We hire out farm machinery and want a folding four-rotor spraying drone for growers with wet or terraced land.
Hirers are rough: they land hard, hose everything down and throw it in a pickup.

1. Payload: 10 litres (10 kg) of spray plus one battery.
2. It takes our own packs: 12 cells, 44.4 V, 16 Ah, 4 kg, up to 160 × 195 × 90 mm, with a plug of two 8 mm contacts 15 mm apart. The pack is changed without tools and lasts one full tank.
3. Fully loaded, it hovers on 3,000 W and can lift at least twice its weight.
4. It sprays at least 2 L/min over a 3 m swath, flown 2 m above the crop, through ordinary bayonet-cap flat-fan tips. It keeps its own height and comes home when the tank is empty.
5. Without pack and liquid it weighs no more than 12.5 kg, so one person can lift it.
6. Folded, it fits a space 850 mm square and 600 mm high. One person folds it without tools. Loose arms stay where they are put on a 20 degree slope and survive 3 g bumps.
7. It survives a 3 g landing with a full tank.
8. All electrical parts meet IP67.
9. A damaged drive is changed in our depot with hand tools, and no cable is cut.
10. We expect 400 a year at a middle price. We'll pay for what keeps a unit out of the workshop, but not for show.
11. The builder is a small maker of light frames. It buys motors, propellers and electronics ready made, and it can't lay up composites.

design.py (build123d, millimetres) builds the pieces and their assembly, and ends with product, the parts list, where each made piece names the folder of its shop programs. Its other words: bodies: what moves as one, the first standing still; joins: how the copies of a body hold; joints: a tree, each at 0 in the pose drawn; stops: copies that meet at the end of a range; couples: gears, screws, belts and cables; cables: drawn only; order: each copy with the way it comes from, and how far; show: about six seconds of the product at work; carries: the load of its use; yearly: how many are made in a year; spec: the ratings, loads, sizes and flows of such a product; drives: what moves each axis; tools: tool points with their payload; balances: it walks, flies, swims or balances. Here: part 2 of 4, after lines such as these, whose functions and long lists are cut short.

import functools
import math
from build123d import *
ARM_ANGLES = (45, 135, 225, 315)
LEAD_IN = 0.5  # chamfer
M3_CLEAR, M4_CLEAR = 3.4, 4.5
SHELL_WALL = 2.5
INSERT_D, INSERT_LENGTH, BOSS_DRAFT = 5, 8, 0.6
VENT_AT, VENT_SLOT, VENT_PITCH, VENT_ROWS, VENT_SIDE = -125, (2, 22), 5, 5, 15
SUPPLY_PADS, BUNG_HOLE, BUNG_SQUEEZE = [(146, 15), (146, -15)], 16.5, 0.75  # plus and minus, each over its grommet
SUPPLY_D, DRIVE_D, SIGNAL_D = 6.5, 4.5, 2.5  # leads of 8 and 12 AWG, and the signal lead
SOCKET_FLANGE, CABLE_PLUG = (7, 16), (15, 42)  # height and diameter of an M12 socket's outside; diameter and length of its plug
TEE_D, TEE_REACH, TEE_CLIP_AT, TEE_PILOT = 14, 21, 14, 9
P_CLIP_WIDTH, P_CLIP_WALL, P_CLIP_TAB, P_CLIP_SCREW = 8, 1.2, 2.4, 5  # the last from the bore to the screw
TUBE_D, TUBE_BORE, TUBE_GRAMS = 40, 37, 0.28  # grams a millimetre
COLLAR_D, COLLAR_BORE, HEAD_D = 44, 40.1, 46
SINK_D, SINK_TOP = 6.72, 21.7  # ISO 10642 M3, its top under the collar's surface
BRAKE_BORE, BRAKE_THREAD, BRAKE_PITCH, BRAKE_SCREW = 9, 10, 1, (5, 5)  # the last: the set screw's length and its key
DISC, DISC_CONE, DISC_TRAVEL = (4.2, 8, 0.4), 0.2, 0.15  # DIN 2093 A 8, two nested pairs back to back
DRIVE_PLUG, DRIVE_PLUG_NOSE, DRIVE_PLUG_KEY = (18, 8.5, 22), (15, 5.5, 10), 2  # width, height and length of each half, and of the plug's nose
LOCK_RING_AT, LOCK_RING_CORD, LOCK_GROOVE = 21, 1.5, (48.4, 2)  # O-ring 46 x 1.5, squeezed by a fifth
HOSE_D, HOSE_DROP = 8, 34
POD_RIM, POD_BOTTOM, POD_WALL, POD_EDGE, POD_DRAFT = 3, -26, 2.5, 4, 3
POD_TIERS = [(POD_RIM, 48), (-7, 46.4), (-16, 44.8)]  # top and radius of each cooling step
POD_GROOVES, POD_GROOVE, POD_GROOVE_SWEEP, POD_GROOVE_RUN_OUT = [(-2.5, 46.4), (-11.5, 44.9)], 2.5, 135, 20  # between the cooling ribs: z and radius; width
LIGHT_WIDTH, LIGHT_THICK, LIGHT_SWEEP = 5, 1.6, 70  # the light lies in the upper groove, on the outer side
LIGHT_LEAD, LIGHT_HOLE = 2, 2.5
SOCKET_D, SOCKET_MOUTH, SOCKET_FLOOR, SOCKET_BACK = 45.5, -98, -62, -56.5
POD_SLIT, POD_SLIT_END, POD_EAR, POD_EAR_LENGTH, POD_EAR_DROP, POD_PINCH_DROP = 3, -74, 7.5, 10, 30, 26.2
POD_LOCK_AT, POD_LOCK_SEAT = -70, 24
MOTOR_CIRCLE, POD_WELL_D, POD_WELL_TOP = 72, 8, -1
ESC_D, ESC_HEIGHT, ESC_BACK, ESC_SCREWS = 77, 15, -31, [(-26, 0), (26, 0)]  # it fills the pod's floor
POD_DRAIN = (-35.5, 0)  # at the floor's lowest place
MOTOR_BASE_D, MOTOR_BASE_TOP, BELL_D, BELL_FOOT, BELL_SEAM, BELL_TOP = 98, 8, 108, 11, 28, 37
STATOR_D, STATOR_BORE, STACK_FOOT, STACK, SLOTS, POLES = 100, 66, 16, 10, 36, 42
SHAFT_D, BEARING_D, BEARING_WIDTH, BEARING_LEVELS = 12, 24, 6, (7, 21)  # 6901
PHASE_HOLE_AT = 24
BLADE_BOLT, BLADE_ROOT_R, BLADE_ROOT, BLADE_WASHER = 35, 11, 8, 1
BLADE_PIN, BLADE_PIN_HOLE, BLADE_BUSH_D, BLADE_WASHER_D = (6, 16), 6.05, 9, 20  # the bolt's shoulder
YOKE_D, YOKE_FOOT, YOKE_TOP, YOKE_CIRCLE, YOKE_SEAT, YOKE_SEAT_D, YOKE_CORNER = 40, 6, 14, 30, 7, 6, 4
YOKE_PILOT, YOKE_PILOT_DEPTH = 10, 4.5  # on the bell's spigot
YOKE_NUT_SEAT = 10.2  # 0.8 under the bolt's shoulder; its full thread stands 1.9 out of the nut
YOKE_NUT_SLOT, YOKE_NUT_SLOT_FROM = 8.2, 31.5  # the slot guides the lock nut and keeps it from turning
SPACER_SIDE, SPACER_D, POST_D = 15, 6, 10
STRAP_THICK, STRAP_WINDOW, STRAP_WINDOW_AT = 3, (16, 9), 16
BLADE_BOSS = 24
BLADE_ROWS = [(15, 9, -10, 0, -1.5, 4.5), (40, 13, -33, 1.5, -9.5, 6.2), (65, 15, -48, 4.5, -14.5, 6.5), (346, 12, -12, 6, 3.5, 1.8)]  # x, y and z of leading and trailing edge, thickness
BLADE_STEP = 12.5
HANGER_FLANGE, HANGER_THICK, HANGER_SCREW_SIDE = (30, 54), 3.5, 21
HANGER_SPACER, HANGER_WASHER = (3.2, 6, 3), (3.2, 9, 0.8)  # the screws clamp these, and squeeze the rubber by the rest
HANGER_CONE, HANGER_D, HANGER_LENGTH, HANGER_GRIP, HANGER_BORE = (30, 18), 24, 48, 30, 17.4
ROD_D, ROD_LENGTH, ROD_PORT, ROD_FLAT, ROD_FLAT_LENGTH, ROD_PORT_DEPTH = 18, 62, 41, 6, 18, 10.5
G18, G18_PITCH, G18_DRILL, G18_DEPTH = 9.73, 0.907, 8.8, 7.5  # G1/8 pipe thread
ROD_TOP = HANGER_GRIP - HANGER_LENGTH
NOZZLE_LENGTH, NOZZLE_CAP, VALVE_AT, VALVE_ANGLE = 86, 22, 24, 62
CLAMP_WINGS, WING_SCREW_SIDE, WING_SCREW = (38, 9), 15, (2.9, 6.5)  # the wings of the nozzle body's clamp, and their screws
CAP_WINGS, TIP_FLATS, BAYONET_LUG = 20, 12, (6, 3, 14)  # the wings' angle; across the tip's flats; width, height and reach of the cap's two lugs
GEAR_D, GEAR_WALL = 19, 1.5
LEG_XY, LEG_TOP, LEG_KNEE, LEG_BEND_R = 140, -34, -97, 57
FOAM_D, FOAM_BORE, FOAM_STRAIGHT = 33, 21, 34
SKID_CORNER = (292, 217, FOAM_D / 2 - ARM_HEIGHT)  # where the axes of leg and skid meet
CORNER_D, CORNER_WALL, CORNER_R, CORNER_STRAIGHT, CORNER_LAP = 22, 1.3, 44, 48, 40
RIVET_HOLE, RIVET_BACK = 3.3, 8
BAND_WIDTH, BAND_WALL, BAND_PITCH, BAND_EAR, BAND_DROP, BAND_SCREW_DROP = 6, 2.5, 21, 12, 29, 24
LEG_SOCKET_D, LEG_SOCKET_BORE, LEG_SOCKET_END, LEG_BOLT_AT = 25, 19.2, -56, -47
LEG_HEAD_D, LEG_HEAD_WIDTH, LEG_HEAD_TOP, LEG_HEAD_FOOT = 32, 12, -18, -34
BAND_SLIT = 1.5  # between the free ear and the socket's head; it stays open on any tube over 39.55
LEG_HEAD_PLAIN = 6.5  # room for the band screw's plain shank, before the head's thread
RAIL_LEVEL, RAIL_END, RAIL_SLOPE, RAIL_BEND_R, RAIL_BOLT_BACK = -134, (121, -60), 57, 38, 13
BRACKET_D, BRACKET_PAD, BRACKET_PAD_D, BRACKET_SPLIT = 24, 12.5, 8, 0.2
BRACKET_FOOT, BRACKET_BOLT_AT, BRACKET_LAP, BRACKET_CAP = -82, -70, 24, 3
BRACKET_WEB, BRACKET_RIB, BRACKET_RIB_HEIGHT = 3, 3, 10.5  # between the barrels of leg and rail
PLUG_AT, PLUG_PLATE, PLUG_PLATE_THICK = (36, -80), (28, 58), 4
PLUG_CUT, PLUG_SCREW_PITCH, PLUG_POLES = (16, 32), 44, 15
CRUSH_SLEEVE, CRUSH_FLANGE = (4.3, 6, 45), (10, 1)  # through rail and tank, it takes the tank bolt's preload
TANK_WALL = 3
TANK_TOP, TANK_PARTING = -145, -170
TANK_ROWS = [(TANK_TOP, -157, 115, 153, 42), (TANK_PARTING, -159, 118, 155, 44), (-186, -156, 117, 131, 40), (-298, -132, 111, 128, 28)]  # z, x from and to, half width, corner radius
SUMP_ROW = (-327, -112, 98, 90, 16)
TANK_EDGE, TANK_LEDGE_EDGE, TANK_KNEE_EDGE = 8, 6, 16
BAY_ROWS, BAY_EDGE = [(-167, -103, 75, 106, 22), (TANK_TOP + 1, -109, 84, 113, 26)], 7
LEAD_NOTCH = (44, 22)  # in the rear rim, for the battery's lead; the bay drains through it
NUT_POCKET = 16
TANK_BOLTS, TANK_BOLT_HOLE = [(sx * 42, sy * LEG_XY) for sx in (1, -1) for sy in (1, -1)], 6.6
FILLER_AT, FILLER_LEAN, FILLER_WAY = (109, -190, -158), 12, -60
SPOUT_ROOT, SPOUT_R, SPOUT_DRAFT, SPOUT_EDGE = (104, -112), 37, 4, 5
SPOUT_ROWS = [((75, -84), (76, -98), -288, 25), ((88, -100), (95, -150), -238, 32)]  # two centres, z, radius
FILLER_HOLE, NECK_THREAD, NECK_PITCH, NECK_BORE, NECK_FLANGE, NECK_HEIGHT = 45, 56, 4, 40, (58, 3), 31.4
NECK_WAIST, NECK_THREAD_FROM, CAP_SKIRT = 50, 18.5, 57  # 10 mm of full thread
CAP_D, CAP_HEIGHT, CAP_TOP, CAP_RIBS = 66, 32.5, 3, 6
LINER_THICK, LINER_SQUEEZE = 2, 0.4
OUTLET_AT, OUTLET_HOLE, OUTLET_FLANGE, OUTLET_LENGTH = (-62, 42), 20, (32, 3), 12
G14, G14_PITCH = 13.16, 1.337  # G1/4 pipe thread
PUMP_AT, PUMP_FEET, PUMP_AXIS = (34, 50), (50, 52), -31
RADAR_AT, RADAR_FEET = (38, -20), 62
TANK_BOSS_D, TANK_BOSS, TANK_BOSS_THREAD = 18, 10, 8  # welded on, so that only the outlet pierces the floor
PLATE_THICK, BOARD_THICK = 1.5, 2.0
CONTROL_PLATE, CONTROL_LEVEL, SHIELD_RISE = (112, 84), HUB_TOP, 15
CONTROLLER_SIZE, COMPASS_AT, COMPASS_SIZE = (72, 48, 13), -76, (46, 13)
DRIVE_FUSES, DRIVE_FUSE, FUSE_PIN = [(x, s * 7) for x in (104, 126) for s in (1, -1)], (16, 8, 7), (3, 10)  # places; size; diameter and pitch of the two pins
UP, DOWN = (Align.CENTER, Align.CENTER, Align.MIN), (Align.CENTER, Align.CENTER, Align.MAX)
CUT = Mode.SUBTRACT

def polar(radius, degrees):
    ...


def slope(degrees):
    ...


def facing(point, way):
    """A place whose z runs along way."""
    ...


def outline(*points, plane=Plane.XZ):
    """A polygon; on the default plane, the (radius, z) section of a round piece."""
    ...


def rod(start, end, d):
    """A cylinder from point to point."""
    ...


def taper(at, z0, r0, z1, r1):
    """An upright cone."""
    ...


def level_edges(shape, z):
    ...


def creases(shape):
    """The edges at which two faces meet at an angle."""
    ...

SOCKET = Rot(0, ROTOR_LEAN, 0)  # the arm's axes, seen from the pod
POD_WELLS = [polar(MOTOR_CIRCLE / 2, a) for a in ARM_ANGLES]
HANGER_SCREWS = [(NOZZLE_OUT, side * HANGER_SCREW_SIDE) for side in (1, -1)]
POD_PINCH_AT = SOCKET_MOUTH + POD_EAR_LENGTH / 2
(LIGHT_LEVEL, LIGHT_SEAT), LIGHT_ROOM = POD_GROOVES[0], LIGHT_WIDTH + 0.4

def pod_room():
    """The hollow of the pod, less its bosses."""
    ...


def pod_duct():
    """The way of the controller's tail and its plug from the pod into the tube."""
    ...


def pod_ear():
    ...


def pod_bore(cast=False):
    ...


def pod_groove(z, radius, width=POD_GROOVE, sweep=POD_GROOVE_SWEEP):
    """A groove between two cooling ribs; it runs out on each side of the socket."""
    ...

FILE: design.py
def make_motor_pod(cast=False):
    feet = [z for z, _ in POD_TIERS[1:]] + [POD_BOTTOM]
    steps = [p for (top, r), foot in zip(POD_TIERS, feet) for p in ((r, top), (r - (top - foot) * slope(POD_DRAFT), foot))]
    with BuildPart() as socket:
        add(SOCKET * rod((SOCKET_MOUTH, 0, 0), (-25, 0, 0), SOCKET_D))
        extrude(outline((SOCKET_BACK, POD_RIM), (0, POD_RIM), (0, 40), (SOCKET_BACK - 1.5, 40)), SOCKET_D, both=True, mode=CUT)  # clear of the bell
        add(pod_ear())
        add(SOCKET * taper((POD_LOCK_AT, 0), TUBE_D / 2, 5, POD_LOCK_SEAT, 4))
    with BuildPart() as pod:
        revolve(outline((0, POD_RIM), *steps, (0, POD_BOTTOM)))
        fillet(level_edges(pod.part, POD_BOTTOM), POD_EDGE)
        add(socket.part)
        add([pod_room(), pod_bore(cast), pod_duct()], mode=CUT)
        with BuildSketch(Plane.XY.offset(-POD_EAR_DROP)), Locations((SOCKET_MOUTH, 0)):
            SlotOverall(2 * (POD_SLIT_END - SOCKET_MOUTH), POD_SLIT + 1)
        extrude(amount=POD_EAR_DROP - 10, taper=2, mode=CUT)
        add([taper(at, POD_BOTTOM, POD_WELL_D / 2 + 0.75, POD_WELL_TOP, POD_WELL_D / 2) for at in POD_WELLS], mode=CUT)
        if not cast:
            add([pod_groove(*row) for row in POD_GROOVES], mode=CUT)
            add(pod_groove(LIGHT_LEVEL, LIGHT_SEAT, LIGHT_ROOM, LIGHT_SWEEP), mode=CUT)
            add(rod((ESC_D / 2, 0, LIGHT_LEVEL), (BELL_D / 2, 0, LIGHT_LEVEL), LIGHT_HOLE), mode=CUT)
            add(SOCKET * Solid.make_cone(COLLAR_BORE / 2 + 2 * LEAD_IN, COLLAR_BORE / 2 - LEAD_IN, 3 * LEAD_IN, Plane.YZ.offset(SOCKET_MOUTH - LEAD_IN)), mode=CUT)
            for places, d in ((POD_WELLS, M4_CLEAR), ([*ESC_SCREWS, POD_DRAIN], M3_CLEAR), (HANGER_SCREWS, 3)):
                add([rod((*at, POD_BOTTOM - 1), (*at, POD_RIM), d) for at in places], mode=CUT)
            add(SOCKET * rod((POD_LOCK_AT, 0, 0), (POD_LOCK_AT, 0, SOCKET_D), M3_CLEAR), mode=CUT)
            add([SOCKET * rod((POD_PINCH_AT, 0, -POD_PINCH_DROP), (POD_PINCH_AT, side * 9, -POD_PINCH_DROP), d) for side, d in ((1, M3_CLEAR), (-1, 3))], mode=CUT)
    return pod.part


YOKE_SCREWS = [polar(YOKE_CIRCLE / 2, a) for a in ARM_ANGLES]
BLADE_BOLTS, SPACERS = [(BLADE_BOLT, 0), (-BLADE_BOLT, 0)], [(0, SPACER_SIDE), (0, -SPACER_SIDE)]


def nut_slot():
    with BuildSketch() as slot:
        SlotCenterPoint((BLADE_BOLT + BLADE_ROOT_R, 0), (YOKE_NUT_SLOT_FROM, 0), YOKE_NUT_SLOT)
    return slot.sketch


def yoke_plan():
    with BuildSketch() as plan:
        SlotCenterToCenter(2 * BLADE_BOLT, 2 * BLADE_ROOT_R)
        Circle(YOKE_D / 2)
        fillet([v for v in plan.vertices() if abs(v.X) < YOKE_D / 2 and abs(v.Y) > 1], YOKE_CORNER + 0.5)
    return plan.sketch


def make_propeller_yoke():
    with BuildPart() as yoke:
        Cylinder(YOKE_D / 2, YOKE_FOOT, align=UP)
        extrude(Pos(0, 0, YOKE_FOOT) * yoke_plan(), YOKE_TOP - YOKE_FOOT)
        Cylinder(YOKE_PILOT / 2, YOKE_PILOT_DEPTH, align=UP, mode=CUT)
        for places, d, foot in (([(0, 0)], 4, 0), (YOKE_SCREWS, M3_CLEAR, 0), (YOKE_SCREWS, YOKE_SEAT_D, YOKE_SEAT), (BLADE_BOLTS, BLADE_PIN_HOLE, 0), (SPACERS, 3, 0)):
            add([rod((*at, foot), (*at, YOKE_TOP), d) for at in places], mode=CUT)
        for angle in (0, 180):
            extrude(Rot(0, 0, angle) * nut_slot(), YOKE_NUT_SEAT, dir=(0, 0, 1), mode=CUT)
        chamfer(yoke.edges().group_by(Axis.Z)[0].filter_by(GeomType.CIRCLE).filter_by(lambda e: abs(2 * e.radius - YOKE_PILOT) < 0.01), LEAD_IN)
    return yoke.part


def make_propeller_strap(bolt_hole=BLADE_PIN_HOLE):
    """The blade bolts' shoulders key it to the yoke, so no torque reaches its centre screw."""
    with BuildPart() as strap:
        with BuildSketch() as flat:
            SlotCenterToCenter(2 * BLADE_BOLT, 2 * BLADE_ROOT_R - 2)
            SlotCenterToCenter(2 * SPACER_SIDE, 2 * SPACER_D - 1, rotation=90)
            fillet(flat.vertices().sort_by_distance((0, 0, 0))[:4], YOKE_CORNER)
            with GridLocations(2 * STRAP_WINDOW_AT, 0, 2, 1):
                SlotOverall(*STRAP_WINDOW, mode=CUT)
            for places, d in ((BLADE_BOLTS, bolt_hole), (SPACERS, M3_CLEAR), ([(0, 0)], M4_CLEAR)):
                with Locations(*places):
                    Circle(d / 2, mode=CUT)
        extrude(amount=STRAP_THICK)
    return strap.part


# ---------------------------------------------------------------- nozzle carrier
def make_nozzle_hanger():
    (cone_d, cone_length), neck = HANGER_CONE, HANGER_D / 2
    with BuildPart() as hanger:
        with BuildSketch():
            SlotOverall(HANGER_FLANGE[1], HANGER_FLANGE[0] + 1, rotation=90)
            with GridLocations(0, 2 * HANGER_SCREW_SIDE, 1, 2):
                Circle(HANGER_SPACER[1] / 2, mode=CUT)
        extrude(amount=-HANGER_THICK)
        revolve(outline((0, -HANGER_THICK), (cone_d / 2, -HANGER_THICK), (neck, -HANGER_THICK - cone_length), (neck, -HANGER_LENGTH), (HANGER_BORE / 2, -HANGER_LENGTH), (HANGER_BORE / 2, ROD_TOP), (0, ROD_TOP)))
        Cone(neck - 4, cone_d / 2 - 4, -ROD_TOP - HANGER_THICK, align=DOWN, mode=CUT)
    return hanger.part


ROD_FOOT, ROD_PORT_Z, ROD_PASSAGE = ROD_TOP - ROD_LENGTH, ROD_TOP - ROD_PORT, 5


def pipe_port():
    """A G1/8 hole, its mouth at the origin."""
    r = G18_DRILL / 2
    with BuildPart() as port:
        revolve(outline((0, 0), (G18 / 2, 0), (G18 / 2, -G18_DEPTH), (r, -G18_DEPTH), (r, -ROD_PORT_DEPTH), (0, -ROD_PORT_DEPTH - 0.6 * r)))
    return port.part


def make_nozzle_rod():
    with BuildPart() as stem:
        add(rod((0, 0, ROD_FOOT), (0, 0, ROD_TOP), ROD_D))
        chamfer(stem.edges().filter_by(GeomType.CIRCLE), 0.5)
        with Locations((ROD_FLAT + ROD_D / 2, 0, ROD_PORT_Z)):
            Box(ROD_D, ROD_D, ROD_FLAT_LENGTH, mode=CUT)
        add([facing((ROD_FLAT, 0, ROD_PORT_Z), (1, 0, 0)) * pipe_port(), facing((0, 0, ROD_FOOT), (0, 0, -1)) * pipe_port(), rod((0, 0, ROD_FOOT), (0, 0, ROD_PORT_Z), ROD_PASSAGE)], mode=CUT)
    return stem.part


# ---------------------------------------------------------------- landing gear
LEG_RUN = Vector(SKID_CORNER) - Vector(LEG_XY, LEG_XY, LEG_KNEE)
LEG_WAY = LEG_RUN.normalized()
CORNER_ANGLE = LEG_WAY.get_angle(Vector(1, 0, 0))
CORNER_TANGENT = CORNER_R / slope(CORNER_ANGLE / 2)
CORNER_END = CORNER_TANGENT + CORNER_STRAIGHT
RIVET_AT, TUBE_END_AT = CORNER_END - RIVET_BACK, CORNER_END - CORNER_LAP
LEG_INWARD = (LEG_WAY * LEG_WAY.X - Vector(1, 0, 0)).normalized()  # square to the leg, toward the skid
LEG_PATH = [Vector(0, 0, LEG_TOP), Vector(0, 0, LEG_KNEE), Vector(0, 0, LEG_KNEE) + LEG_RUN - LEG_WAY * TUBE_END_AT]
LEG_HOLES = [(Vector(0, 0, LEG_BOLT_AT), Vector(-1, 1, 0).normalized(), M3_CLEAR, True), (Vector(0, 0, BRACKET_BOLT_AT), Vector(0, 1, 0), M3_CLEAR, True),
             (LEG_PATH[1] + LEG_RUN - LEG_WAY * RIVET_AT, LEG_INWARD, RIVET_HOLE, False)]  # on the axis, way out, size, through both walls
CORNER_HOLES = [(Vector(RIVET_AT, 0), Vector(0, 1), RIVET_HOLE, False), (Vector(polar(RIVET_AT, CORNER_ANGLE)), Vector(polar(1, CORNER_ANGLE - 90)), RIVET_HOLE, False)]
SKID_HALF = SKID_CORNER[0] - TUBE_END_AT
SKID_HOLES = [(Vector(side * (SKID_CORNER[0] - RIVET_AT), 0), Vector(0, 0, 1), RIVET_HOLE, False) for side in (1, -1)]
RAIL_KNEE = RAIL_END[0] - (RAIL_END[1] - RAIL_LEVEL) / slope(RAIL_SLOPE)
RAIL_PATH = [Vector(x, 0, z) for x, z in ((-RAIL_END[0], RAIL_END[1]), (-RAIL_KNEE, RAIL_LEVEL), (RAIL_KNEE, RAIL_LEVEL), RAIL_END)]
RAIL_BOLT = Vector(RAIL_END) - Vector(polar(RAIL_BOLT_BACK, RAIL_SLOPE))
RAIL_HOLES = [hole for side in (1, -1) for hole in ((Vector(side * RAIL_BOLT.X, 0, RAIL_BOLT.Y), Vector(0, 1, 0), M3_CLEAR, True),
                                                    (Vector(side * TANK_BOLTS[0][0], 0, RAIL_LEVEL), Vector(0, 0, 1), CRUSH_SLEEVE[1] + 0.2, True))]
BRACKET_BOLTS = [(0, BRACKET_BOLT_AT), (RAIL_BOLT.X - LEG_XY, RAIL_BOLT.Y)]


def corner_path(straight):
    return [Vector(CORNER_TANGENT + straight, 0), Vector(), Vector(polar(CORNER_TANGENT + straight, CORNER_ANGLE))]


def bent_tube(points, radius, d, wall, holes=()):
    with BuildPart() as tube:
        with BuildLine() as axis:
            FilletPolyline(*points, radius=radius) if radius else Line(*points)
        with BuildSketch(Plane(points[0], z_dir=points[1] - points[0])):
            Circle(d / 2)
            Circle(d / 2 - wall, mode=CUT)
        sweep(path=axis.wire())
        for at, way, size, through in holes:
            add(rod(at - way * d * through, at + way * d, size), mode=CUT)
    return tube.part


def make_leg():
    return bent_tube(LEG_PATH, LEG_BEND_R, GEAR_D, GEAR_WALL, LEG_HOLES)


def make_mirrored_leg():
    return mirror(make_leg(), Plane.XZ)


def make_corner_bend():
    return bent_tube(corner_path(CORNER_STRAIGHT), CORNER_R, CORNER_D, CORNER_WALL, CORNER_HOLES)


def make_skid_bar():
    return bent_tube([Vector(-SKID_HALF, 0), Vector(SKID_HALF, 0)], 0, GEAR_D, GEAR_WALL, SKID_HOLES)


def make_hanger_rail():
    return bent_tube(RAIL_PATH, RAIL_BEND_R, GEAR_D, GEAR_WALL, RAIL_HOLES)


def clamp_band_outline():
    with BuildSketch() as flat:
        Circle(TUBE_D / 2 + BAND_WALL)
        Rectangle(2 * BAND_EAR, BAND_DROP, align=(Align.CENTER, Align.MAX))
        fillet([v for v in flat.vertices() if -BAND_DROP + 1 < v.Y < -1], 3)
    return flat.sketch


BAND_GAP = LEG_HEAD_WIDTH + BAND_SLIT


def clamp_band_opening(drop=BAND_DROP):
    """The bore and the gap between the ears, whose corners are rounded where they meet the tube. The thick ear, at +x, lies on the socket's head."""
    with BuildSketch() as opening:
        Circle(TUBE_D / 2)
        SlotCenterPoint((-BAND_SLIT / 2, -drop / 2), (-BAND_SLIT / 2, 0), BAND_GAP)
        fillet([v for v in opening.vertices() if -TUBE_D / 2 < v.Y < -1], 1)
    return opening.sketch


def make_clamp_band():
    """The screw runs in the socket's thread and clamps the thick ear on its head. The lock nut then draws the free ear, and with it the band round the tube and the tube into the saddle."""
    with BuildPart() as band:
        extrude(clamp_band_outline(), BAND_WIDTH / 2, both=True)
        extrude(clamp_band_opening(), BAND_WIDTH, both=True, mode=CUT)
        add(rod((-TUBE_D, -BAND_SCREW_DROP, 0), (TUBE_D, -BAND_SCREW_DROP, 0), M3_CLEAR), mode=CUT)
    return band.part


LEG_SOCKET_OUTSIDE = [(LEG_SOCKET_D / 2 - 0.5, LEG_SOCKET_END), (LEG_SOCKET_D / 2, LEG_SOCKET_END + 0.5), (LEG_SOCKET_D / 2, LEG_HEAD_FOOT), (LEG_HEAD_D / 2, LEG_HEAD_FOOT), (LEG_HEAD_D / 2, LEG_HEAD_TOP)]
LEG_HEAD_FLAT_FOOT = 0.5 - BAND_DROP - 1  # the flats end just under the bands' ears
BAND_STATIONS = (-BAND_PITCH / 2, BAND_PITCH / 2)


def make_leg_socket():
    bore = LEG_SOCKET_BORE / 2
    with BuildPart() as socket:
        revolve(outline((0, LEG_TOP), (bore, LEG_TOP), (bore, LEG_SOCKET_END + 0.5), (bore + 0.5, LEG_SOCKET_END), *LEG_SOCKET_OUTSIDE, (0, LEG_HEAD_TOP)))
        with Locations(*[(0, side * (LEG_HEAD_WIDTH + LEG_HEAD_D) / 2, LEG_HEAD_FLAT_FOOT) for side in (1, -1)]):
            Box(LEG_HEAD_D, LEG_HEAD_D, LEG_HEAD_D, align=UP, mode=CUT)
        Cylinder(TUBE_D / 2, 2 * LEG_HEAD_D, rotation=(0, 90, 0), mode=CUT)  # the saddle
        for d, start in ((3, -LEG_HEAD_D), (M3_CLEAR, LEG_HEAD_WIDTH / 2 - LEG_HEAD_PLAIN)):
            add([rod((x, start, -BAND_SCREW_DROP), (x, LEG_HEAD_D, -BAND_SCREW_DROP), d) for x in BAND_STATIONS], mode=CUT)
        add(rod((0, -LEG_HEAD_D, LEG_BOLT_AT), (0, LEG_HEAD_D, LEG_BOLT_AT), M3_CLEAR), mode=CUT)
    return socket.part


BRACKET_RAIL_END, BRACKET_RAIL_WAY = Vector(RAIL_END[0] - LEG_XY, RAIL_END[1]), Vector(polar(-1, RAIL_SLOPE))


def bracket_channels():
    return [rod((0, LEG_SOCKET_END + 5, 0), (0, BRACKET_FOOT - 5, 0), GEAR_D), rod(BRACKET_RAIL_END, BRACKET_RAIL_END + BRACKET_RAIL_WAY * (BRACKET_LAP + 5), GEAR_D)]


def make_rail_bracket():
    """One half of the knuckle that joins a rail to a leg; it lies on its split face."""
    def barrel(start, way, length):
        r, lean = BRACKET_D / 2, BRACKET_D / 2 * slope(2)
        return facing(start, way) * revolve(outline((0, 0), (r, lean), (r, length - lean), (0, length)))

    barrels = [barrel((0, LEG_SOCKET_END + 0.3, 0), (0, -1, 0), LEG_SOCKET_END - BRACKET_FOOT), barrel(BRACKET_RAIL_END - BRACKET_RAIL_WAY * BRACKET_CAP, BRACKET_RAIL_WAY, BRACKET_LAP + BRACKET_CAP)]
    top, foot = LEG_SOCKET_END - BRACKET_RIB / 2 - 0.3, BRACKET_FOOT + BRACKET_RIB / 2 + 0.3
    ribs = [((0, top), BRACKET_RAIL_END), BRACKET_BOLTS, ((0, foot), BRACKET_RAIL_END + BRACKET_RAIL_WAY * (BRACKET_LAP - BRACKET_RIB))]
    with BuildPart() as bracket:
        add(barrels)
        extrude(outline(*ribs[0], *ribs[2][::-1], plane=Plane.XY), BRACKET_SPLIT + BRACKET_WEB, dir=(0, 0, 1))
        for start, end in ribs:
            with BuildSketch():
                SlotCenterPoint((Vector(start) + Vector(end)) / 2, end, BRACKET_RIB)
            extrude(amount=BRACKET_RIB_HEIGHT, taper=1.5)
        add([taper(at, GEAR_D / 2 - 2, BRACKET_PAD_D / 2 + 0.4, BRACKET_PAD, BRACKET_PAD_D / 2) for at in BRACKET_BOLTS])
        add(bracket_channels(), mode=CUT)
        split(bisect_by=Plane.XY.offset(BRACKET_SPLIT))
        with Locations(*BRACKET_BOLTS):
            Cylinder(M3_CLEAR / 2, BRACKET_D, align=UP, mode=CUT)
    return bracket.part


def make_mirrored_rail_bracket():
    return mirror(make_rail_bracket(), Plane.XY)


PLUG_SCREWS = [(PLUG_AT[0], PLUG_AT[1] + side * PLUG_SCREW_PITCH / 2) for side in (1, -1)]


def make_plug_mount():
    with BuildPart() as mount:
        with BuildSketch() as flat:
            with Locations((0, BRACKET_BOLT_AT)):
                RectangleRounded(2 * PLUG_AT[0] - 4, 16, 5)
            with Locations(PLUG_AT):
                RectangleRounded(*PLUG_PLATE, 5)
                RectangleRounded(PLUG_CUT[0] + 0.6, PLUG_CUT[1] + 0.6, 1.8, mode=CUT)
            with Locations(*BRACKET_BOLTS, *PLUG_SCREWS):
                Circle(M3_CLEAR / 2, mode=CUT)
        extrude(amount=PLUG_PLATE_THICK)
    return mount.part


# ---------------------------------------------------------------- tank
SUMP, NUT_SEAT = SUMP_ROW[0], TANK_PARTING + 0.5
FILLER = facing(FILLER_AT, (*polar(slope(FILLER_LEAN), FILLER_WAY), 1))
PUMP_SCREWS = [(PUMP_AT[0] + sx * PUMP_FEET[0] / 2, PUMP_AT[1] + sy * PUMP_FEET[1] / 2) for sx in (1, -1) for sy in (1, -1)]
RADAR_SCREWS = [(RADAR_AT[0] + side * RADAR_FEET / 2, RADAR_AT[1]) for side in (1, -1)]


def tank_section(row, inset=0.0, rise=0.0):
    z, x0, x1, half, radius = row
    with BuildSketch(Plane.XY.offset(z + rise)) as section, Locations(((x0 + x1) / 2, 0)):
        RectangleRounded(x1 - x0 - 2 * inset, 2 * (half - inset), radius - inset)
    return section.sketch


def spout_section(a, b, z, radius):
    with BuildSketch(Plane.XY.offset(z)) as section:
        SlotCenterPoint((Vector(a) + Vector(b)) / 2, b, 2 * radius)
    return section.sketch


def nut_pockets(inset=0.0):
    """The flats under the side ledges, where the nuts of the hanger bolts lie."""
    with BuildPart() as pockets:
        with BuildSketch(Plane.XY.offset(NUT_SEAT + inset)), Locations(*[(x, y + math.copysign(NUT_POCKET, y)) for x, y in TANK_BOLTS]):
            SlotCenterToCenter(2 * NUT_POCKET, NUT_POCKET + 2 * inset, rotation=90)
        extrude(amount=TANK_ROWS[2][0] - NUT_SEAT - 2 * inset)
        if inset:
            fillet(pockets.edges().group_by(Axis.Z)[-1], inset)
    return pockets.part


@functools.cache
def tank_form(inset=0.0):
    """The solid tank, or with inset the room for its liquid."""
    top, widest, waist, knee = TANK_ROWS
    with BuildPart() as spout:
        brim = spout_section(SPOUT_ROOT, FILLER_AT[:2], TANK_PARTING, SPOUT_R - 1.05 * inset)
        loft([spout_section(a, b, z + 0.45 * inset, radius - inset) for a, b, z, radius in SPOUT_ROWS] + [brim])
        loft([brim, spout_section(SPOUT_ROOT, FILLER_AT[:2], TANK_TOP + 15, SPOUT_R - inset - 40 * slope(SPOUT_DRAFT))], ruled=True)
        split(bisect_by=Plane(FILLER).offset(-inset), keep=Keep.BOTTOM)
        split(bisect_by=Plane.XY.offset(TANK_TOP - 2 - inset), keep=Keep.BOTTOM)
        fillet([e for e in creases(spout.part) if e.center().Z > TANK_PARTING + 1], SPOUT_EDGE - inset)
        extrude(tank_section(BAY_ROWS[1], -TANK_EDGE - 2), -35, mode=CUT)  # it begins outside the bay's rim
    with BuildPart() as bay:
        loft([tank_section(row, -inset, -inset * (row is BAY_ROWS[0])) for row in BAY_ROWS], ruled=True)
        fillet(bay.edges().group_by(Axis.Z)[0], BAY_EDGE + inset)
    with BuildPart() as tank:
        loft([tank_section(top, inset, -inset), tank_section(widest, inset, 0.45 * inset), tank_section(waist, inset, 0.45 * inset),
              tank_section(knee, 0.9 * inset, 0.75 * inset), tank_section(SUMP_ROW, 0.5 * inset, inset)], ruled=True)
        add(bay.part, mode=CUT)
        fillet(level_edges(tank.part, TANK_TOP - inset), TANK_EDGE - inset)
        fillet(level_edges(tank.part, TANK_PARTING + 0.45 * inset), TANK_LEDGE_EDGE - inset)
        fillet(level_edges(tank.part, knee[0] + 0.75 * inset), TANK_KNEE_EDGE - inset)
        with BuildSketch(Plane.YZ.offset(BAY_ROWS[0][2] - 10)) as notch, Locations((0, TANK_TOP)):
            Trapezoid(LEAD_NOTCH[0] + 2 * LEAD_NOTCH[1], 2 * LEAD_NOTCH[1], 65, rotation=180)
            fillet(notch.vertices().group_by(Axis.Y)[0], BAY_EDGE)
            if inset:
                offset(amount=inset)
        extrude(amount=100, mode=CUT)
        add(nut_pockets(inset), mode=CUT)
        add(spout.part)
        add([rod((*at, TANK_PARTING), (*at, TANK_TOP), TANK_BOLT_HOLE + 2 * inset) for at in TANK_BOLTS], mode=CUT)
        if inset:  # the melt rounds the corners at the bolts' tubes and pockets
            fillet([e for e in creases(tank.part) if any(math.dist(tuple(e.center())[:2], at) < NUT_POCKET + inset for at in TANK_BOLTS)], inset / 2)
    return tank.part


def make_tank():
    with BuildPart() as tank:
        add(tank_form())
        add(tank_form(TANK_WALL), mode=CUT)
        with Locations(FILLER):
            Cylinder(FILLER_HOLE / 2, 4 * TANK_WALL, mode=CUT)
        add(rod((*OUTLET_AT, SUMP), (*OUTLET_AT, SUMP + 2 * TANK_WALL), OUTLET_HOLE), mode=CUT)
    return tank.part


NECK_OUTSIDE = [(NECK_THREAD / 2 - 2.5, NECK_HEIGHT), (NECK_THREAD / 2, NECK_HEIGHT - 2.5), (NECK_THREAD / 2, NECK_THREAD_FROM), (NECK_WAIST / 2, NECK_THREAD_FROM), (NECK_WAIST / 2, NECK_FLANGE[1]),
                (NECK_FLANGE[0] / 2, NECK_FLANGE[1]), (NECK_FLANGE[0] / 2, 0), (FILLER_HOLE / 2 - 0.1, 0), (FILLER_HOLE / 2 - 0.1, -TANK_WALL)]
OUTLET_OUTSIDE = [(OUTLET_HOLE / 2 + 2, OUTLET_LENGTH), (OUTLET_HOLE / 2 + 2, OUTLET_FLANGE[1]), (OUTLET_FLANGE[0] / 2, OUTLET_FLANGE[1]), (OUTLET_FLANGE[0] / 2, 0), (OUTLET_HOLE / 2 - 0.1, 0), (OUTLET_HOLE / 2 - 0.1, -TANK_WALL)]


def make_filler_neck():
    with BuildPart() as neck:
        revolve(outline(*NECK_OUTSIDE, (NECK_BORE / 2, -TANK_WALL), (NECK_BORE / 2, NECK_HEIGHT)))
    return neck.part


def make_tank_outlet():
    with BuildPart() as outlet:
        revolve(outline(*OUTLET_OUTSIDE, (G14 / 2, -TANK_WALL), (G14 / 2, OUTLET_LENGTH)))
    return outlet.part


# ---------------------------------------------------------------- standard parts
HEADS = {"ISO4762": {3: (5.5, 3), 4: (7, 4)}, "ISO7380": {3: (5.7, 1.65), 4: (7.6, 2.2), 5: (9.5, 2.75)}, "ISO10642": {3: (SINK_D, 1.86)}, "TAPPING": {2.2: (4.2, 1.8), 2.9: (5.6, 2.4)}}
NUTS = {"ISO10511 M3": (3, 5.5, 4), "ISO10511 M4": (4, 7, 5), "ISO7040 M5": (5, 8, 6.2)}  # thread, across flats, height


@functools.cache
def make_screw(name):
    standard, size = name.split()
    d, length = map(float, size.lstrip("M").split("x"))
    head, height = HEADS[standard][d]
    if standard == "ISO10642":
        crown, top = [(0, 0), (head / 2, 0), (d / 2, -height)], 0
    elif standard == "ISO4762":
        crown, top = [(0, height), (0.45 * head, height), (head / 2, 0.9 * height), (head / 2, 0), (d / 2, 0)], height
    else:
        crown, top = [(0, height), (0.25 * head, height), (0.43 * head, 0.55 * height), (head / 2, 0.15 * height), (head / 2, 0), (d / 2, 0)], height
    with BuildPart() as screw:
        revolve(outline(*crown, (d / 2, 0.12 * d - length), (0.38 * d, -length), (0, -length)))
        with BuildSketch(Plane.XY.offset(top)):
            RegularPolygon(0.36 * d, 6)
        extrude(amount=-0.55 * height, mode=CUT)
    return screw.part


@functools.cache
def make_nut(name):
    d, flats, height = NUTS[name]
    with BuildPart() as nut:
        with BuildSketch():
            RegularPolygon(flats / 2, 6, major_radius=False)
        extrude(amount=0.8 * d)
        Cylinder(0.45 * flats, height, align=UP)
        Cylinder(d / 2, height, align=UP, mode=CUT)
    return nut.part


def make_ring(bore, d, height):
    """A washer, spacer or plain ring that stands on z = 0."""
    with BuildPart() as ring:
        Cylinder(d / 2, height, align=UP)
        Cylinder(bore / 2, height, align=UP, mode=CUT)
    return ring.part


def make_crush_sleeve():
    """Its flange stands on z = 0."""
    bore, d, length = CRUSH_SLEEVE
    flange, thick = CRUSH_FLANGE
    with BuildPart() as sleeve:
        revolve(outline((bore / 2, -length), (d / 2 - 0.3, -length), (d / 2, 0.3 - length), (d / 2, 0), (flange / 2, 0), (flange / 2, thick), (bore / 2, thick)))
    return sleeve.part


SHOULDER_HEAD, SHOULDER_THREAD = (10, 4.5), 9.5

def make_blade_bolt():
    """A shoulder screw; its head stands on z = 0."""
    (d, length), (head, height) = BLADE_PIN, SHOULDER_HEAD
    end = -length - SHOULDER_THREAD
    with BuildPart() as bolt:
        revolve(outline((0, height), (head / 2 - 0.5, height), (head / 2, height - 0.5), (head / 2, 0), (d / 2, 0), (d / 2, 0.3 - length), (d / 2 - 0.3, -length), (2.5, -length), (2.5, end + 0.6), (1.9, end), (0, end)))
        with BuildSketch(Plane.XY.offset(height)):
            RegularPolygon(1.5, 6, major_radius=False)
        extrude(amount=-2.5, mode=CUT)
    return bolt.part


def make_brake_screw():
    """A flat-ended set screw whose hexagon goes right through; its tip stands on z = 0."""
    length, key = BRAKE_SCREW
    with BuildPart() as screw:
        Cylinder(BRAKE_THREAD / 2, length, align=UP)
        chamfer(screw.edges().filter_by(GeomType.CIRCLE), 0.6 * BRAKE_PITCH)
        with BuildSketch():
            RegularPolygon(key / 2, 6, major_radius=False)
        extrude(amount=length, mode=CUT)
    return screw.part


def make_brake_spring():
    """A disc spring, drawn unloaded; its inner edge stands on z = 0."""
    bore, d, thick = DISC
    with BuildPart() as disc:
        revolve(outline((bore / 2, 0), (d / 2, DISC_CONE), (d / 2, DISC_CONE + thick), (bore / 2, thick)))
    return disc.part


def make_lock_ring():
    with BuildPart() as ring:
        Torus((HEAD_D + LOCK_RING_CORD) / 2, LOCK_RING_CORD / 2)
    return ring.part


def drive_plug_nose():
    """One corner is cut flat, as a key."""
    width, height, _ = DRIVE_PLUG_NOSE
    with BuildSketch() as nose:
        SlotOverall(width, height)
        with Locations((width / 2, height / 2)):
            Rectangle(2 * DRIVE_PLUG_KEY, 2 * DRIVE_PLUG_KEY, rotation=45, mode=CUT)
    return nose.sketch


def make_drive_plug():
    """Moulded on the controller's tail. Its shoulder lies on z = 0 and its nose points down."""
    with BuildPart() as plug:
        with BuildSketch():
            SlotOverall(*DRIVE_PLUG[:2])
        extrude(amount=DRIVE_PLUG[2])
        chamfer(plug.edges().group_by(Axis.Z)[0] + plug.edges().group_by(Axis.Z)[-1], LEAD_IN)
        extrude(drive_plug_nose(), -DRIVE_PLUG_NOSE[2])
    return plug.part


def make_drive_socket():
    """Crimped on the arm's leads. Its mouth lies on z = 0."""
    with BuildPart() as socket:
        with BuildSketch():
            SlotOverall(*DRIVE_PLUG[:2])
        extrude(amount=-DRIVE_PLUG[2])
        chamfer(socket.edges().group_by(Axis.Z)[0], LEAD_IN)
        extrude(drive_plug_nose(), -DRIVE_PLUG_NOSE[2] - LEAD_IN, mode=CUT)
    return socket.part


def make_cable_plug():
    """A moulded M12 plug; it hangs from z = 0 and screws into its socket."""
    d, length = CABLE_PLUG
    with BuildPart() as plug:
        revolve(outline((0, 6), (6, 6), (6, 0), (d / 2, 0), (d / 2, -12), (d / 2 - 1, -13), (d / 2 - 1, 12 - length), (3.5, -length), (0, -length)))
    return plug.part


def make_p_clip(d):
    """Round a hose or tee that lies along x under z = 0."""
    with BuildPart() as clip:
        with BuildSketch(Plane.YZ):
            with Locations((0, -d / 2 - P_CLIP_WALL)):
                Circle(d / 2 + P_CLIP_WALL)
            Rectangle(d / 2 + P_CLIP_SCREW + 4, P_CLIP_TAB, align=(Align.MIN, Align.MAX))
            with Locations((0, -d / 2 - P_CLIP_WALL)):
                Circle(d / 2, mode=CUT)
        extrude(amount=P_CLIP_WIDTH / 2, both=True)
        with Locations((0, d / 2 + P_CLIP_SCREW)):
            Cylinder(1.6, P_CLIP_TAB, align=DOWN, mode=CUT)
    return clip.part


def make_insert():
    with BuildPart() as insert:
        Cylinder(INSERT_D / 2, INSERT_LENGTH, align=DOWN)
        Cylinder(2, INSERT_LENGTH, align=DOWN, mode=CUT)
    return insert.part


def make_standoff():
    with BuildPart() as standoff:
        with BuildSketch():
            RegularPolygon(2.75, 6, major_radius=False)
        extrude(amount=SHIELD_RISE)
        Cylinder(1.5, 6, align=DOWN)
        add(rod((0, 0, SHIELD_RISE - 7), (0, 0, SHIELD_RISE), 3), mode=CUT)
    return standoff.part


def make_rivet():
    grip = CORNER_D / 2 - GEAR_D / 2 + GEAR_WALL
    with BuildPart() as rivet:
        revolve(outline((0, 0.4), (1, 0.4), (1, 1.3), (2.2, 1.05), (3.35, 0.45), (3.35, 0), (1.6, 0), (1.6, -grip - 0.15), (2.3, -grip - 1.2), (1.7, -grip - 3.2), (0, -grip - 3.2)))
    return rivet.part


def make_tank_boss():
    """Its blind thread opens at z = 0."""
    with BuildPart() as boss:
        revolve(outline((2, 0), (TANK_BOSS_D / 2 - 3, 0), (TANK_BOSS_D / 2, 2 - TANK_BOSS), (TANK_BOSS_D / 2, -TANK_BOSS), (0, -TANK_BOSS), (0, -TANK_BOSS_THREAD), (2, -TANK_BOSS_THREAD)))
    return boss.part


def make_bung():
    bore, groove, lip = SUPPLY_D / 2, BUNG_HOLE / 2 + BUNG_SQUEEZE, BUNG_HOLE / 2 + 2.25
    with BuildPart() as bung:
        revolve(outline((bore, -2), (lip, -2), (lip, 0), (groove, 0), (groove, SHELL_WALL), (lip - 0.5, SHELL_WALL), (bore + 2, SHELL_WALL + 5), (bore, SHELL_WALL + 5)))
    return bung.part


def make_panel_part(outside, flange_d):
    """An M12 socket or lamp. Its flange lies under z = 0."""
    with BuildPart() as unit:
        Cylinder(6, 11, align=UP)
        Cylinder(flange_d / 2, outside, align=DOWN)
        chamfer(unit.edges().sort_by(Axis.Z)[0], 1.2)
    return unit.part


def make_panel_socket():
    with BuildPart() as socket:
        add(make_panel_part(*SOCKET_FLANGE))
        with Locations((0, 0, -SOCKET_FLANGE[0])):
            Cylinder(6, 6.5, align=UP, mode=CUT)
    return socket.part


def make_panel_nut():
    with BuildPart() as nut:
        with BuildSketch():
            RegularPolygon(7.5, 6, major_radius=False)
            Circle(6, mode=CUT)
        extrude(amount=3)
    return nut.part


def make_vent_membrane():
    with BuildPart() as patch:
        Box(VENT_ROWS * VENT_PITCH + 6, 2 * VENT_SIDE + VENT_SLOT[1] + 8, 0.5, align=UP)
    return patch.part


def make_module(length, width, height):
    """A cased electronic module with a row of sockets in each side."""
    with BuildPart() as case:
        with BuildSketch():
            RectangleRounded(length, width, 3)
        extrude(amount=height)
        chamfer(case.edges().group_by(Axis.Z)[-1], 1)
        with Locations((0, 0, height / 2)):
            with GridLocations(length, width / 4, 2, 3):
                Box(2, width / 5, 4, mode=CUT)
            with GridLocations(length / 4, width, 3, 2):
                Box(length / 5, 2, 4, mode=CUT)
    return case.part


def make_compass():
    with BuildPart() as puck:
        Cylinder(COMPASS_SIZE[0] / 2, COMPASS_SIZE[1], align=UP)
        fillet(puck.edges().sort_by(Axis.Z)[-1], 5)
    return puck.part


def make_drive_fuse():
    """It stands on z = 0, and its two pins are pressed into the distribution board."""
    with BuildPart() as fuse:
        Box(*DRIVE_FUSE, align=UP)
        with GridLocations(FUSE_PIN[1], 0, 2, 1):
            Cylinder(FUSE_PIN[0] / 2, BOARD_THICK, align=DOWN)
    return fuse.part


def make_plug_cap():
    """Pushed on the battery plug's mouth, at z = 14, while the pack is out. A band ties it to a ring round the plug's foot."""
    foot, mouth = PLUG_PLATE_THICK, 14
    with BuildPart() as cap:
        for start, height in ((foot, 1.5), (mouth - 7, 9)):
            with BuildSketch(Plane.XY.offset(start)):
                RectangleRounded(PLUG_CUT[0] + 4, PLUG_CUT[1] + 4, 3)
            extrude(amount=height)
        extrude(outline((9, foot), (18, foot), (18, mouth + 2), (9, mouth + 2), (9, mouth), (16, mouth), (16, foot + 1.5), (9, foot + 1.5)), 5, both=True)
        with BuildSketch():
            RectangleRounded(PLUG_CUT[0] - 0.4, PLUG_CUT[1] - 0.4, 1.5)
        extrude(amount=mouth, mode=CUT)
    return cap.part


def make_battery_plug():
    """Its flange lies on z = 0 and its mouth points up."""
    with BuildPart() as plug:
        with BuildSketch():
            SlotOverall(PLUG_SCREW_PITCH + 10, PLUG_CUT[0] + 4, rotation=90)
            with GridLocations(0, PLUG_SCREW_PITCH, 1, 2):
                Circle(1.5, mode=CUT)
        extrude(amount=-5)
        with BuildSketch():
            RectangleRounded(*PLUG_CUT, 1.5)
        extrude(amount=14, both=True)
        with BuildSketch(Plane.XY.offset(14)):
            RectangleRounded(PLUG_CUT[0] - 2, PLUG_CUT[1] - 2, 1)
            with GridLocations(0, PLUG_POLES, 1, 2):
                Circle(4, mode=CUT)
        extrude(amount=-10, mode=CUT)
    return plug.part


def make_foam_sleeve():
    return bent_tube(corner_path(FOAM_STRAIGHT), CORNER_R, FOAM_D, (FOAM_D - FOAM_BORE) / 2)


# ---------------------------------------------------------------- bought drive set
TOWER_D, BELL_ROOF, MAGNET_THICK, AIR_GAP = 30, 33, 2, 0.4
BELL_BORE = STATOR_D + 2 * (AIR_GAP + MAGNET_THICK)
BEARING_RACE = 15.8


def make_motor_base():
    low, high = BEARING_LEVELS
    seat, top = BEARING_D / 2, high + BEARING_WIDTH
    with BuildPart() as base:
        revolve(outline((0, 0.5), (TOWER_D / 2, 0.5), (TOWER_D / 2, POD_RIM), (MOTOR_BASE_D / 2, POD_RIM), (MOTOR_BASE_D / 2, MOTOR_BASE_TOP - 2), (MOTOR_BASE_D / 2 - 2, MOTOR_BASE_TOP), (TOWER_D / 2, MOTOR_BASE_TOP),
                        (TOWER_D / 2, top), (seat, top), (seat, high), (seat - 1.2, high), (seat - 1.2, low + BEARING_WIDTH), (seat, low + BEARING_WIDTH), (seat, 2), (0, 2)))
        with BuildSketch(Plane.XY.offset(STACK_FOOT)):  # the spider that carries the stator
            Circle(STATOR_BORE / 2)
            Circle(STATOR_BORE / 2 - 2, mode=CUT)
            with PolarLocations((TOWER_D + STATOR_BORE) / 4 - 1, 6, 30):
                Rectangle((STATOR_BORE - TOWER_D) / 2, 3)
        extrude(amount=STACK)
        add([rod((*at, POD_RIM), (*at, BELL_FOOT), 8) for at in POD_WELLS])
        add([rod((*at, POD_RIM), (*at, BELL_FOOT), 4) for at in POD_WELLS] + [rod((PHASE_HOLE_AT, 0, POD_RIM), (PHASE_HOLE_AT, 0, MOTOR_BASE_TOP), 12)], mode=CUT)
    return base.part


def make_motor_windings():
    with BuildPart() as stator:
        with BuildSketch(Plane.XY.offset(STACK_FOOT)):
            Circle(STATOR_D / 2)
            Circle(STATOR_BORE / 2, mode=CUT)
            with PolarLocations(STATOR_D / 2 - 6, SLOTS, 180 / SLOTS):
                Rectangle(14, 1.6, mode=CUT)
        extrude(amount=STACK)
        with BuildSketch(Plane.XY.offset(STACK_FOOT - 3)), PolarLocations(STATOR_D / 2 - 7, SLOTS):
            Rectangle(10.5, 4.6)  # the coils
        extrude(amount=STACK + 6)
    return stator.part


def make_motor_bell():
    low, high = BEARING_LEVELS
    shaft, r, seat = SHAFT_D / 2, BELL_D / 2, high + BEARING_WIDTH
    with BuildPart() as bell:
        revolve(outline((0, low - 3), (shaft, low - 3), (shaft, low - 1.1), (shaft - 0.25, low - 1.1), (shaft - 0.25, low), (shaft, low), (shaft, seat), (shaft + 1.5, seat), (shaft + 1.5, seat + 2),
                        (YOKE_D / 2, seat + 2), (YOKE_D / 2 + 4, BELL_TOP - 2), (BELL_BORE / 2, BELL_TOP - 2), (BELL_BORE / 2, BELL_FOOT), (r, BELL_FOOT),
                        (r, BELL_SEAM - LEAD_IN), (r - LEAD_IN, BELL_SEAM), (r, BELL_SEAM + LEAD_IN), (r, BELL_TOP - 1), (r - 1, BELL_TOP),
                        (YOKE_PILOT / 2 - 0.03, BELL_TOP), (YOKE_PILOT / 2 - 0.03, BELL_TOP + 3), (0, BELL_TOP + 3)))
        with BuildSketch(Plane.XY.offset(STACK_FOOT)), PolarLocations((BELL_BORE - MAGNET_THICK) / 2 + 0.1, POLES):
            Rectangle(MAGNET_THICK + 0.2, 6)
        extrude(amount=STACK)
        with BuildSketch(Plane.XY.offset(BELL_ROOF - 1.5)), PolarLocations(r, 12):
            Rectangle(8, 18)  # the fan's outlets
        extrude(amount=3, mode=CUT)
        add([rod((*at, BELL_TOP - 7), (*at, BELL_TOP), 3) for at in YOKE_SCREWS], mode=CUT)
    return bell.part


def make_circlip():
    with BuildPart() as clip:
        with BuildSketch():
            with Locations((0, 0.35)):
                Circle(SHAFT_D / 2 + 1.2)
            with Locations((0, -SHAFT_D / 2 - 1.2)):
                Rectangle(10, 3.2)
            Circle(SHAFT_D / 2 - 0.25, mode=CUT)
            Rectangle(3.3, SHAFT_D, align=(Align.CENTER, Align.MAX), mode=CUT)
        extrude(amount=1)
    return clip.part


def make_speed_controller():
    """Potted in a round tray, which is notched for the pod's bosses."""
    with BuildPart() as controller:
        with BuildSketch():
            Circle(ESC_D / 2)
            with PolarLocations(MOTOR_CIRCLE / 2 + 6, 4, ARM_ANGLES[0]):
                SlotCenterToCenter(12, POD_WELL_D + 2 * POD_WALL + 5, mode=CUT)
            with Locations(*HANGER_SCREWS):
                Circle(4.3, mode=CUT)
            with Locations((ESC_BACK, 0)):
                Rectangle(ESC_D, ESC_D, align=(Align.MAX, Align.CENTER), mode=CUT)
        extrude(amount=ESC_HEIGHT)
        add([rod(at, (*at, 5.5), 3) for at in ESC_SCREWS], mode=CUT)
    return controller.part


def make_pod_light():
    with BuildPart() as light:
        with BuildSketch(Plane.XZ.rotated((0, 0, -LIGHT_SWEEP))), Locations((LIGHT_SEAT, 0)):
            Rectangle(LIGHT_THICK, LIGHT_WIDTH, align=(Align.MIN, Align.CENTER))
        revolve(revolution_arc=2 * LIGHT_SWEEP)
    return light.part


def airfoil(x, lead, trail, z_lead, z_trail, thick):
    nose, tail = Vector(x, lead, z_lead), Vector(x, trail, z_trail)
    up = Vector(1, 0, 0).cross(nose - tail).normalized() * thick
    back = [(1, 0.1), (0.65, 0.52), (0.3, 0.68), (0.08, 0.44), (0, 0), (0.08, -0.27), (0.3, -0.32), (0.65, -0.16), (1, -0.1)]
    points = [nose + (tail - nose) * along + up * across for along, across in back]
    return Face(Wire([Edge.make_spline(points, parameters=list(range(len(points)))), Edge.make_line(points[-1], points[0])]))


def blade_row(x):
    a, b = next((a, b) for a, b in zip(BLADE_ROWS, BLADE_ROWS[1:]) if x <= b[0] + 1e-6)
    return [u + (v - u) * (x - a[0]) / (b[0] - a[0]) for u, v in zip(a, b)]


@functools.cache
def make_blade():
    """A blade for a rotor that turns anticlockwise, about its bolt."""
    span = BLADE_ROWS[-1][0] - BLADE_ROWS[0][0]
    count = round(span / BLADE_STEP)
    with BuildPart() as blade:
        loft([airfoil(*blade_row(BLADE_ROWS[0][0] + n * span / count)) for n in range(count + 1)])
        with BuildSketch():
            SlotCenterPoint((BLADE_BOSS / 2, 0), (0, 0), 2 * BLADE_ROOT_R - 1)
        extrude(amount=BLADE_ROOT / 2, both=True)
        Cylinder(BLADE_BUSH_D / 2, BLADE_ROOT, mode=CUT)
    return blade.part


def make_mirrored_blade():
    return mirror(make_blade(), Plane.XZ)


# ---------------------------------------------------------------- bought spray set
VALVE = facing((0, 0, -VALVE_AT), (math.sin(math.radians(VALVE_ANGLE)), 0, -math.cos(math.radians(VALVE_ANGLE))))
VALVE_SEAT, VALVE_CAP, FITTING_HEIGHT = 25, 15, 21
NOZZLE_STEM = 12 - NOZZLE_LENGTH


def bayonet_lugs(play=0.0):
    """The two lugs on the nozzle's stem, counted from the cap's foot."""
    width, height, reach = BAYONET_LUG
    with BuildPart() as lugs, Locations((0, 0, NOZZLE_CAP - 5.5)):
        Box(2 * (reach + play), width + 2 * play, height + play)
    return lugs.part


def make_nozzle_body():
    with BuildPart() as body:
        revolve(outline((0, 6), (G18 / 2, 6), (G18 / 2, 0), (12, 0), (12, -9), (10.5, -10), (10.5, -VALVE_AT - 12), (8, -VALVE_AT - 18), (8, NOZZLE_STEM + 8), (11, NOZZLE_STEM + 6), (11, NOZZLE_STEM), (0, NOZZLE_STEM)))
        add(Pos(0, 0, -NOZZLE_LENGTH) * bayonet_lugs())
        with BuildSketch(Plane.XY.offset(-1)):
            SlotOverall(*CLAMP_WINGS, rotation=90)
            with GridLocations(0, 2 * WING_SCREW_SIDE, 1, 2):
                Circle(WING_SCREW[0] / 2, mode=CUT)
        extrude(amount=-7)
        with Locations(VALVE):
            Cylinder(9.5, VALVE_SEAT + 8, align=UP)
        add(rod((0, 0, NOZZLE_STEM), (0, 0, 6), ROD_PASSAGE), mode=CUT)
    return body.part


def make_valve_cap():
    with BuildPart() as cap:
        revolve(outline((9.5, 0), (16, 0), (16, VALVE_CAP - 5), (10, VALVE_CAP), (4, VALVE_CAP), (4, VALVE_CAP - 4.5), (0, VALVE_CAP - 4.5), (0, 8), (9.5, 8)))
        with PolarLocations(16, 8):
            Cylinder(1.2, VALVE_CAP - 6, align=UP)
    return cap.part


def make_valve_button():
    with BuildPart() as button:
        Cylinder(7.5, 4, align=UP)
        fillet(button.edges().sort_by(Axis.Z)[-1], 2)
        Cylinder(4, 4, align=DOWN)
    return button.part


def make_nozzle_cap():
    """A quarter turn locks it on the stem's lugs, and its flats then hold the tip's slit along x."""
    with BuildPart() as cap:
        revolve(outline((11, NOZZLE_CAP), (17, NOZZLE_CAP), (17, NOZZLE_CAP - 8), (14.5, NOZZLE_CAP - 10), (13, 0), (6, 0), (6, 9), (7.5, 9), (7.5, 12), (11, 12)))
        with Locations((0, 0, 9)), GridLocations(0, TIP_FLATS + 3.1, 1, 2):
            Box(10, 3, 3, align=UP)
        for side in (1, -1):
            extrude(outline((side * 12, NOZZLE_CAP - 1), (side * 20.5, NOZZLE_CAP - 3), (side * 20, 1), (side * 11, 1), plane=Plane.YZ.rotated((0, 0, CAP_WINGS))), 2, both=True)
        add(bayonet_lugs(0.05), mode=CUT)
    return cap.part


def make_nozzle_tip():
    with BuildPart() as tip:
        revolve(outline((2.5, 12), (7.5, 12), (7.5, 9), (5.9, 9), (5.9, 1), (4, -2), (0.5, -2), (0.5, 1), (2.5, 3)))
        Box(NOZZLE_CAP, TIP_FLATS, 2 * NOZZLE_CAP, mode=Mode.INTERSECT)
        extrude(outline((0, 0), (-1.2, -2.5), (1.2, -2.5), plane=Plane.YZ), 6, both=True, mode=CUT)  # the fan spreads along this slit, across the flight path
    return tip.part


def make_push_in_fitting():
    with BuildPart() as fitting:
        revolve(outline((3, -6), (G18 / 2, -6), (G18 / 2, 0), (6.9, 0), (6.9, 18), (4.9, 18.5), (4.9, 19.6), (6, 19.6), (6, FITTING_HEIGHT), (4.1, FITTING_HEIGHT), (4.1, 2.5), (3, 2.5)))
        with BuildSketch():
            RegularPolygon(7, 6, major_radius=False)
            Circle(6, mode=CUT)
        extrude(amount=5)
    return fitting.part


def make_ear_clamp():
    with BuildPart() as clamp:
        with BuildSketch():
            Circle(HANGER_D / 2 + 0.6)
            with Locations((-HANGER_D / 2 - 1, 0)):
                RectangleRounded(6, 7, 1)
            Circle(HANGER_D / 2 - 0.2, mode=CUT)
        extrude(amount=7)
    return clamp.part


def make_tee():
    """Its run lies along x and its stem along y."""
    with BuildPart() as tee:
        add([rod((-TEE_REACH, 0, 0), (TEE_REACH, 0, 0), TEE_D), rod((0, 0, 0), (0, TEE_REACH, 0), TEE_D - 0.4)])
        add([rod((-TEE_REACH, 0, 0), (TEE_REACH, 0, 0), HOSE_D + 0.2), rod((0, 0, 0), (0, TEE_REACH, 0), HOSE_D + 0.1)], mode=CUT)
    return tee.part


PUMP_HEAD, PUMP_PORT, FOOT_THICK = -44, 36, 3  # pump, filter and radar hang under the tank
PUMP_PORTS, METER_LENGTH = PUMP_AXIS - 15, 44
FILTER_PORT, FILTER_LENGTH = (-30, -32), 58  # y and z of its outlet
COCK_LEVEL, COCK_D, COCK_BORE, COCK_REACH = -11, 13, 7, 16


def make_pump():
    with BuildPart() as pump:
        with BuildSketch():
            RectangleRounded(PUMP_FEET[0] + 12, PUMP_FEET[1] + 12, 5)
            with GridLocations(*PUMP_FEET, 2, 2):
                Circle(M4_CLEAR / 2, mode=CUT)
        extrude(amount=-FOOT_THICK)
        Box(40, 20, 14, align=DOWN)
        add(rod((PUMP_HEAD, 0, PUMP_AXIS), (44, 0, PUMP_AXIS), 42))
        with BuildSketch(Plane.YZ.offset(PUMP_HEAD)), Locations((0, PUMP_AXIS)):
            RectangleRounded(46, 50, 8)
        extrude(amount=13, both=True)
        add([rod((PUMP_HEAD, 0, PUMP_PORTS), (PUMP_HEAD, side * PUMP_PORT, PUMP_PORTS), d) for side, d in ((-1, 12), (1, 18))])
        for x0, x1, d in ((-9, 88, 6.06), (-4.1, 4.1, 17), (35.9, 76.1, 24)):
            add(rod((PUMP_HEAD + x0, 0, PUMP_AXIS), (PUMP_HEAD + x1, 0, PUMP_AXIS), d), mode=CUT)
        add([rod((PUMP_HEAD, y, PUMP_PORTS), (PUMP_HEAD, PUMP_PORT, PUMP_PORTS), d) for y, d in ((-PUMP_PORT, HOSE_D + 0.2), (PUMP_PORT - 11, G14))], mode=CUT)
    return pump.part


def make_pump_shaft():
    with BuildPart() as shaft:
        add([rod((-8.8, 0, 0), (87, 0, 0), 6), rod((-4, 0, 1.5), (4, 0, 1.5), 13), rod((36, 0, 0), (76, 0, 0), 23)])  # shaft, eccentric, magnet rotor
    return shaft.part


def make_filter():
    y, z = FILTER_PORT
    with BuildPart() as bowl:
        revolve(outline((0, 10), (G14 / 2, 10), (G14 / 2, 0), (11, 0), (11, z + 12), (15, z + 10), (15, z - 8), (13, z - 10), (12, -FILTER_LENGTH), (0, -FILTER_LENGTH)))
        add([rod((0, 0, z), (0, y, z), 13), rod((-COCK_REACH, 0, COCK_LEVEL), (12, 0, COCK_LEVEL), COCK_D + 4)])
        add([rod((0, 0, 10), (0, 0, z + 10), COCK_BORE), rod((0, 0, z + 10), (0, 0, 3 - FILTER_LENGTH), 19), rod((0, 0, z), (0, y, z), HOSE_D + 0.2),
             rod((-COCK_REACH, 0, COCK_LEVEL), (9, 0, COCK_LEVEL), COCK_D + 0.06)], mode=CUT)
    return bowl.part


def make_filter_cock():
    with BuildPart() as cock:
        add(rod((-COCK_REACH - 1, 0, 0), (8.9, 0, 0), COCK_D))
        with BuildSketch(Plane.YZ.offset(-COCK_REACH - 0.2)):
            SlotOverall(30, 6, rotation=90)
        extrude(amount=-7)
        Cylinder(COCK_BORE / 2, 2 * COCK_D, mode=CUT)
    return cock.part


def make_flow_meter():
    """Its thread lies under z = 0 and its push-in outlet points up."""
    with BuildPart() as meter:
        revolve(outline((0, -9), (G14 / 2, -9), (G14 / 2, 0), (9, 0), (9, 6), (12, 7), (12, 25), (7, 27), (7, METER_LENGTH), (0, METER_LENGTH)))
        with Locations((12, 0, 16)):
            Box(8, 12, 14)  # the pick-up
        add([rod((0, 0, -9), (0, 0, METER_LENGTH), 6), rod((0, 0, METER_LENGTH - 16), (0, 0, METER_LENGTH), HOSE_D + 0.2)], mode=CUT)
    return meter.part


def make_radar():
    with BuildPart() as radar:
        with BuildSketch():
            SlotOverall(RADAR_FEET + 12, 14)
            with GridLocations(RADAR_FEET, 0, 2, 1):
                Circle(M4_CLEAR / 2, mode=CUT)
        extrude(amount=-FOOT_THICK)
        with BuildSketch():
            RectangleRounded(RADAR_FEET - 12, 40, 5)
        extrude(amount=-16)
    return radar.part


CAP_LEVEL = NECK_HEIGHT - LINER_SQUEEZE + LINER_THICK + CAP_TOP - CAP_HEIGHT
CAP_THREAD_FROM = NECK_THREAD_FROM - CAP_LEVEL


def make_filler_cap():
    r, inside = CAP_D / 2, CAP_HEIGHT - CAP_TOP
    with BuildPart() as cap:
        revolve(outline((CAP_SKIRT / 2, 0), (r, 0), (r - 1, CAP_HEIGHT), (0.75, CAP_HEIGHT), (0.75, inside),  # the hole is its breather valve's
                        (NECK_THREAD / 2, inside), (NECK_THREAD / 2, CAP_THREAD_FROM), (CAP_SKIRT / 2, CAP_THREAD_FROM - LEAD_IN)))
        fillet(cap.edges().group_by(Axis.Z)[-1].sort_by(SortBy.RADIUS)[-1], 3)
        with PolarLocations(r - 0.7, CAP_RIBS):
            Cylinder(2, CAP_HEIGHT - 3, align=UP)
    return cap.part
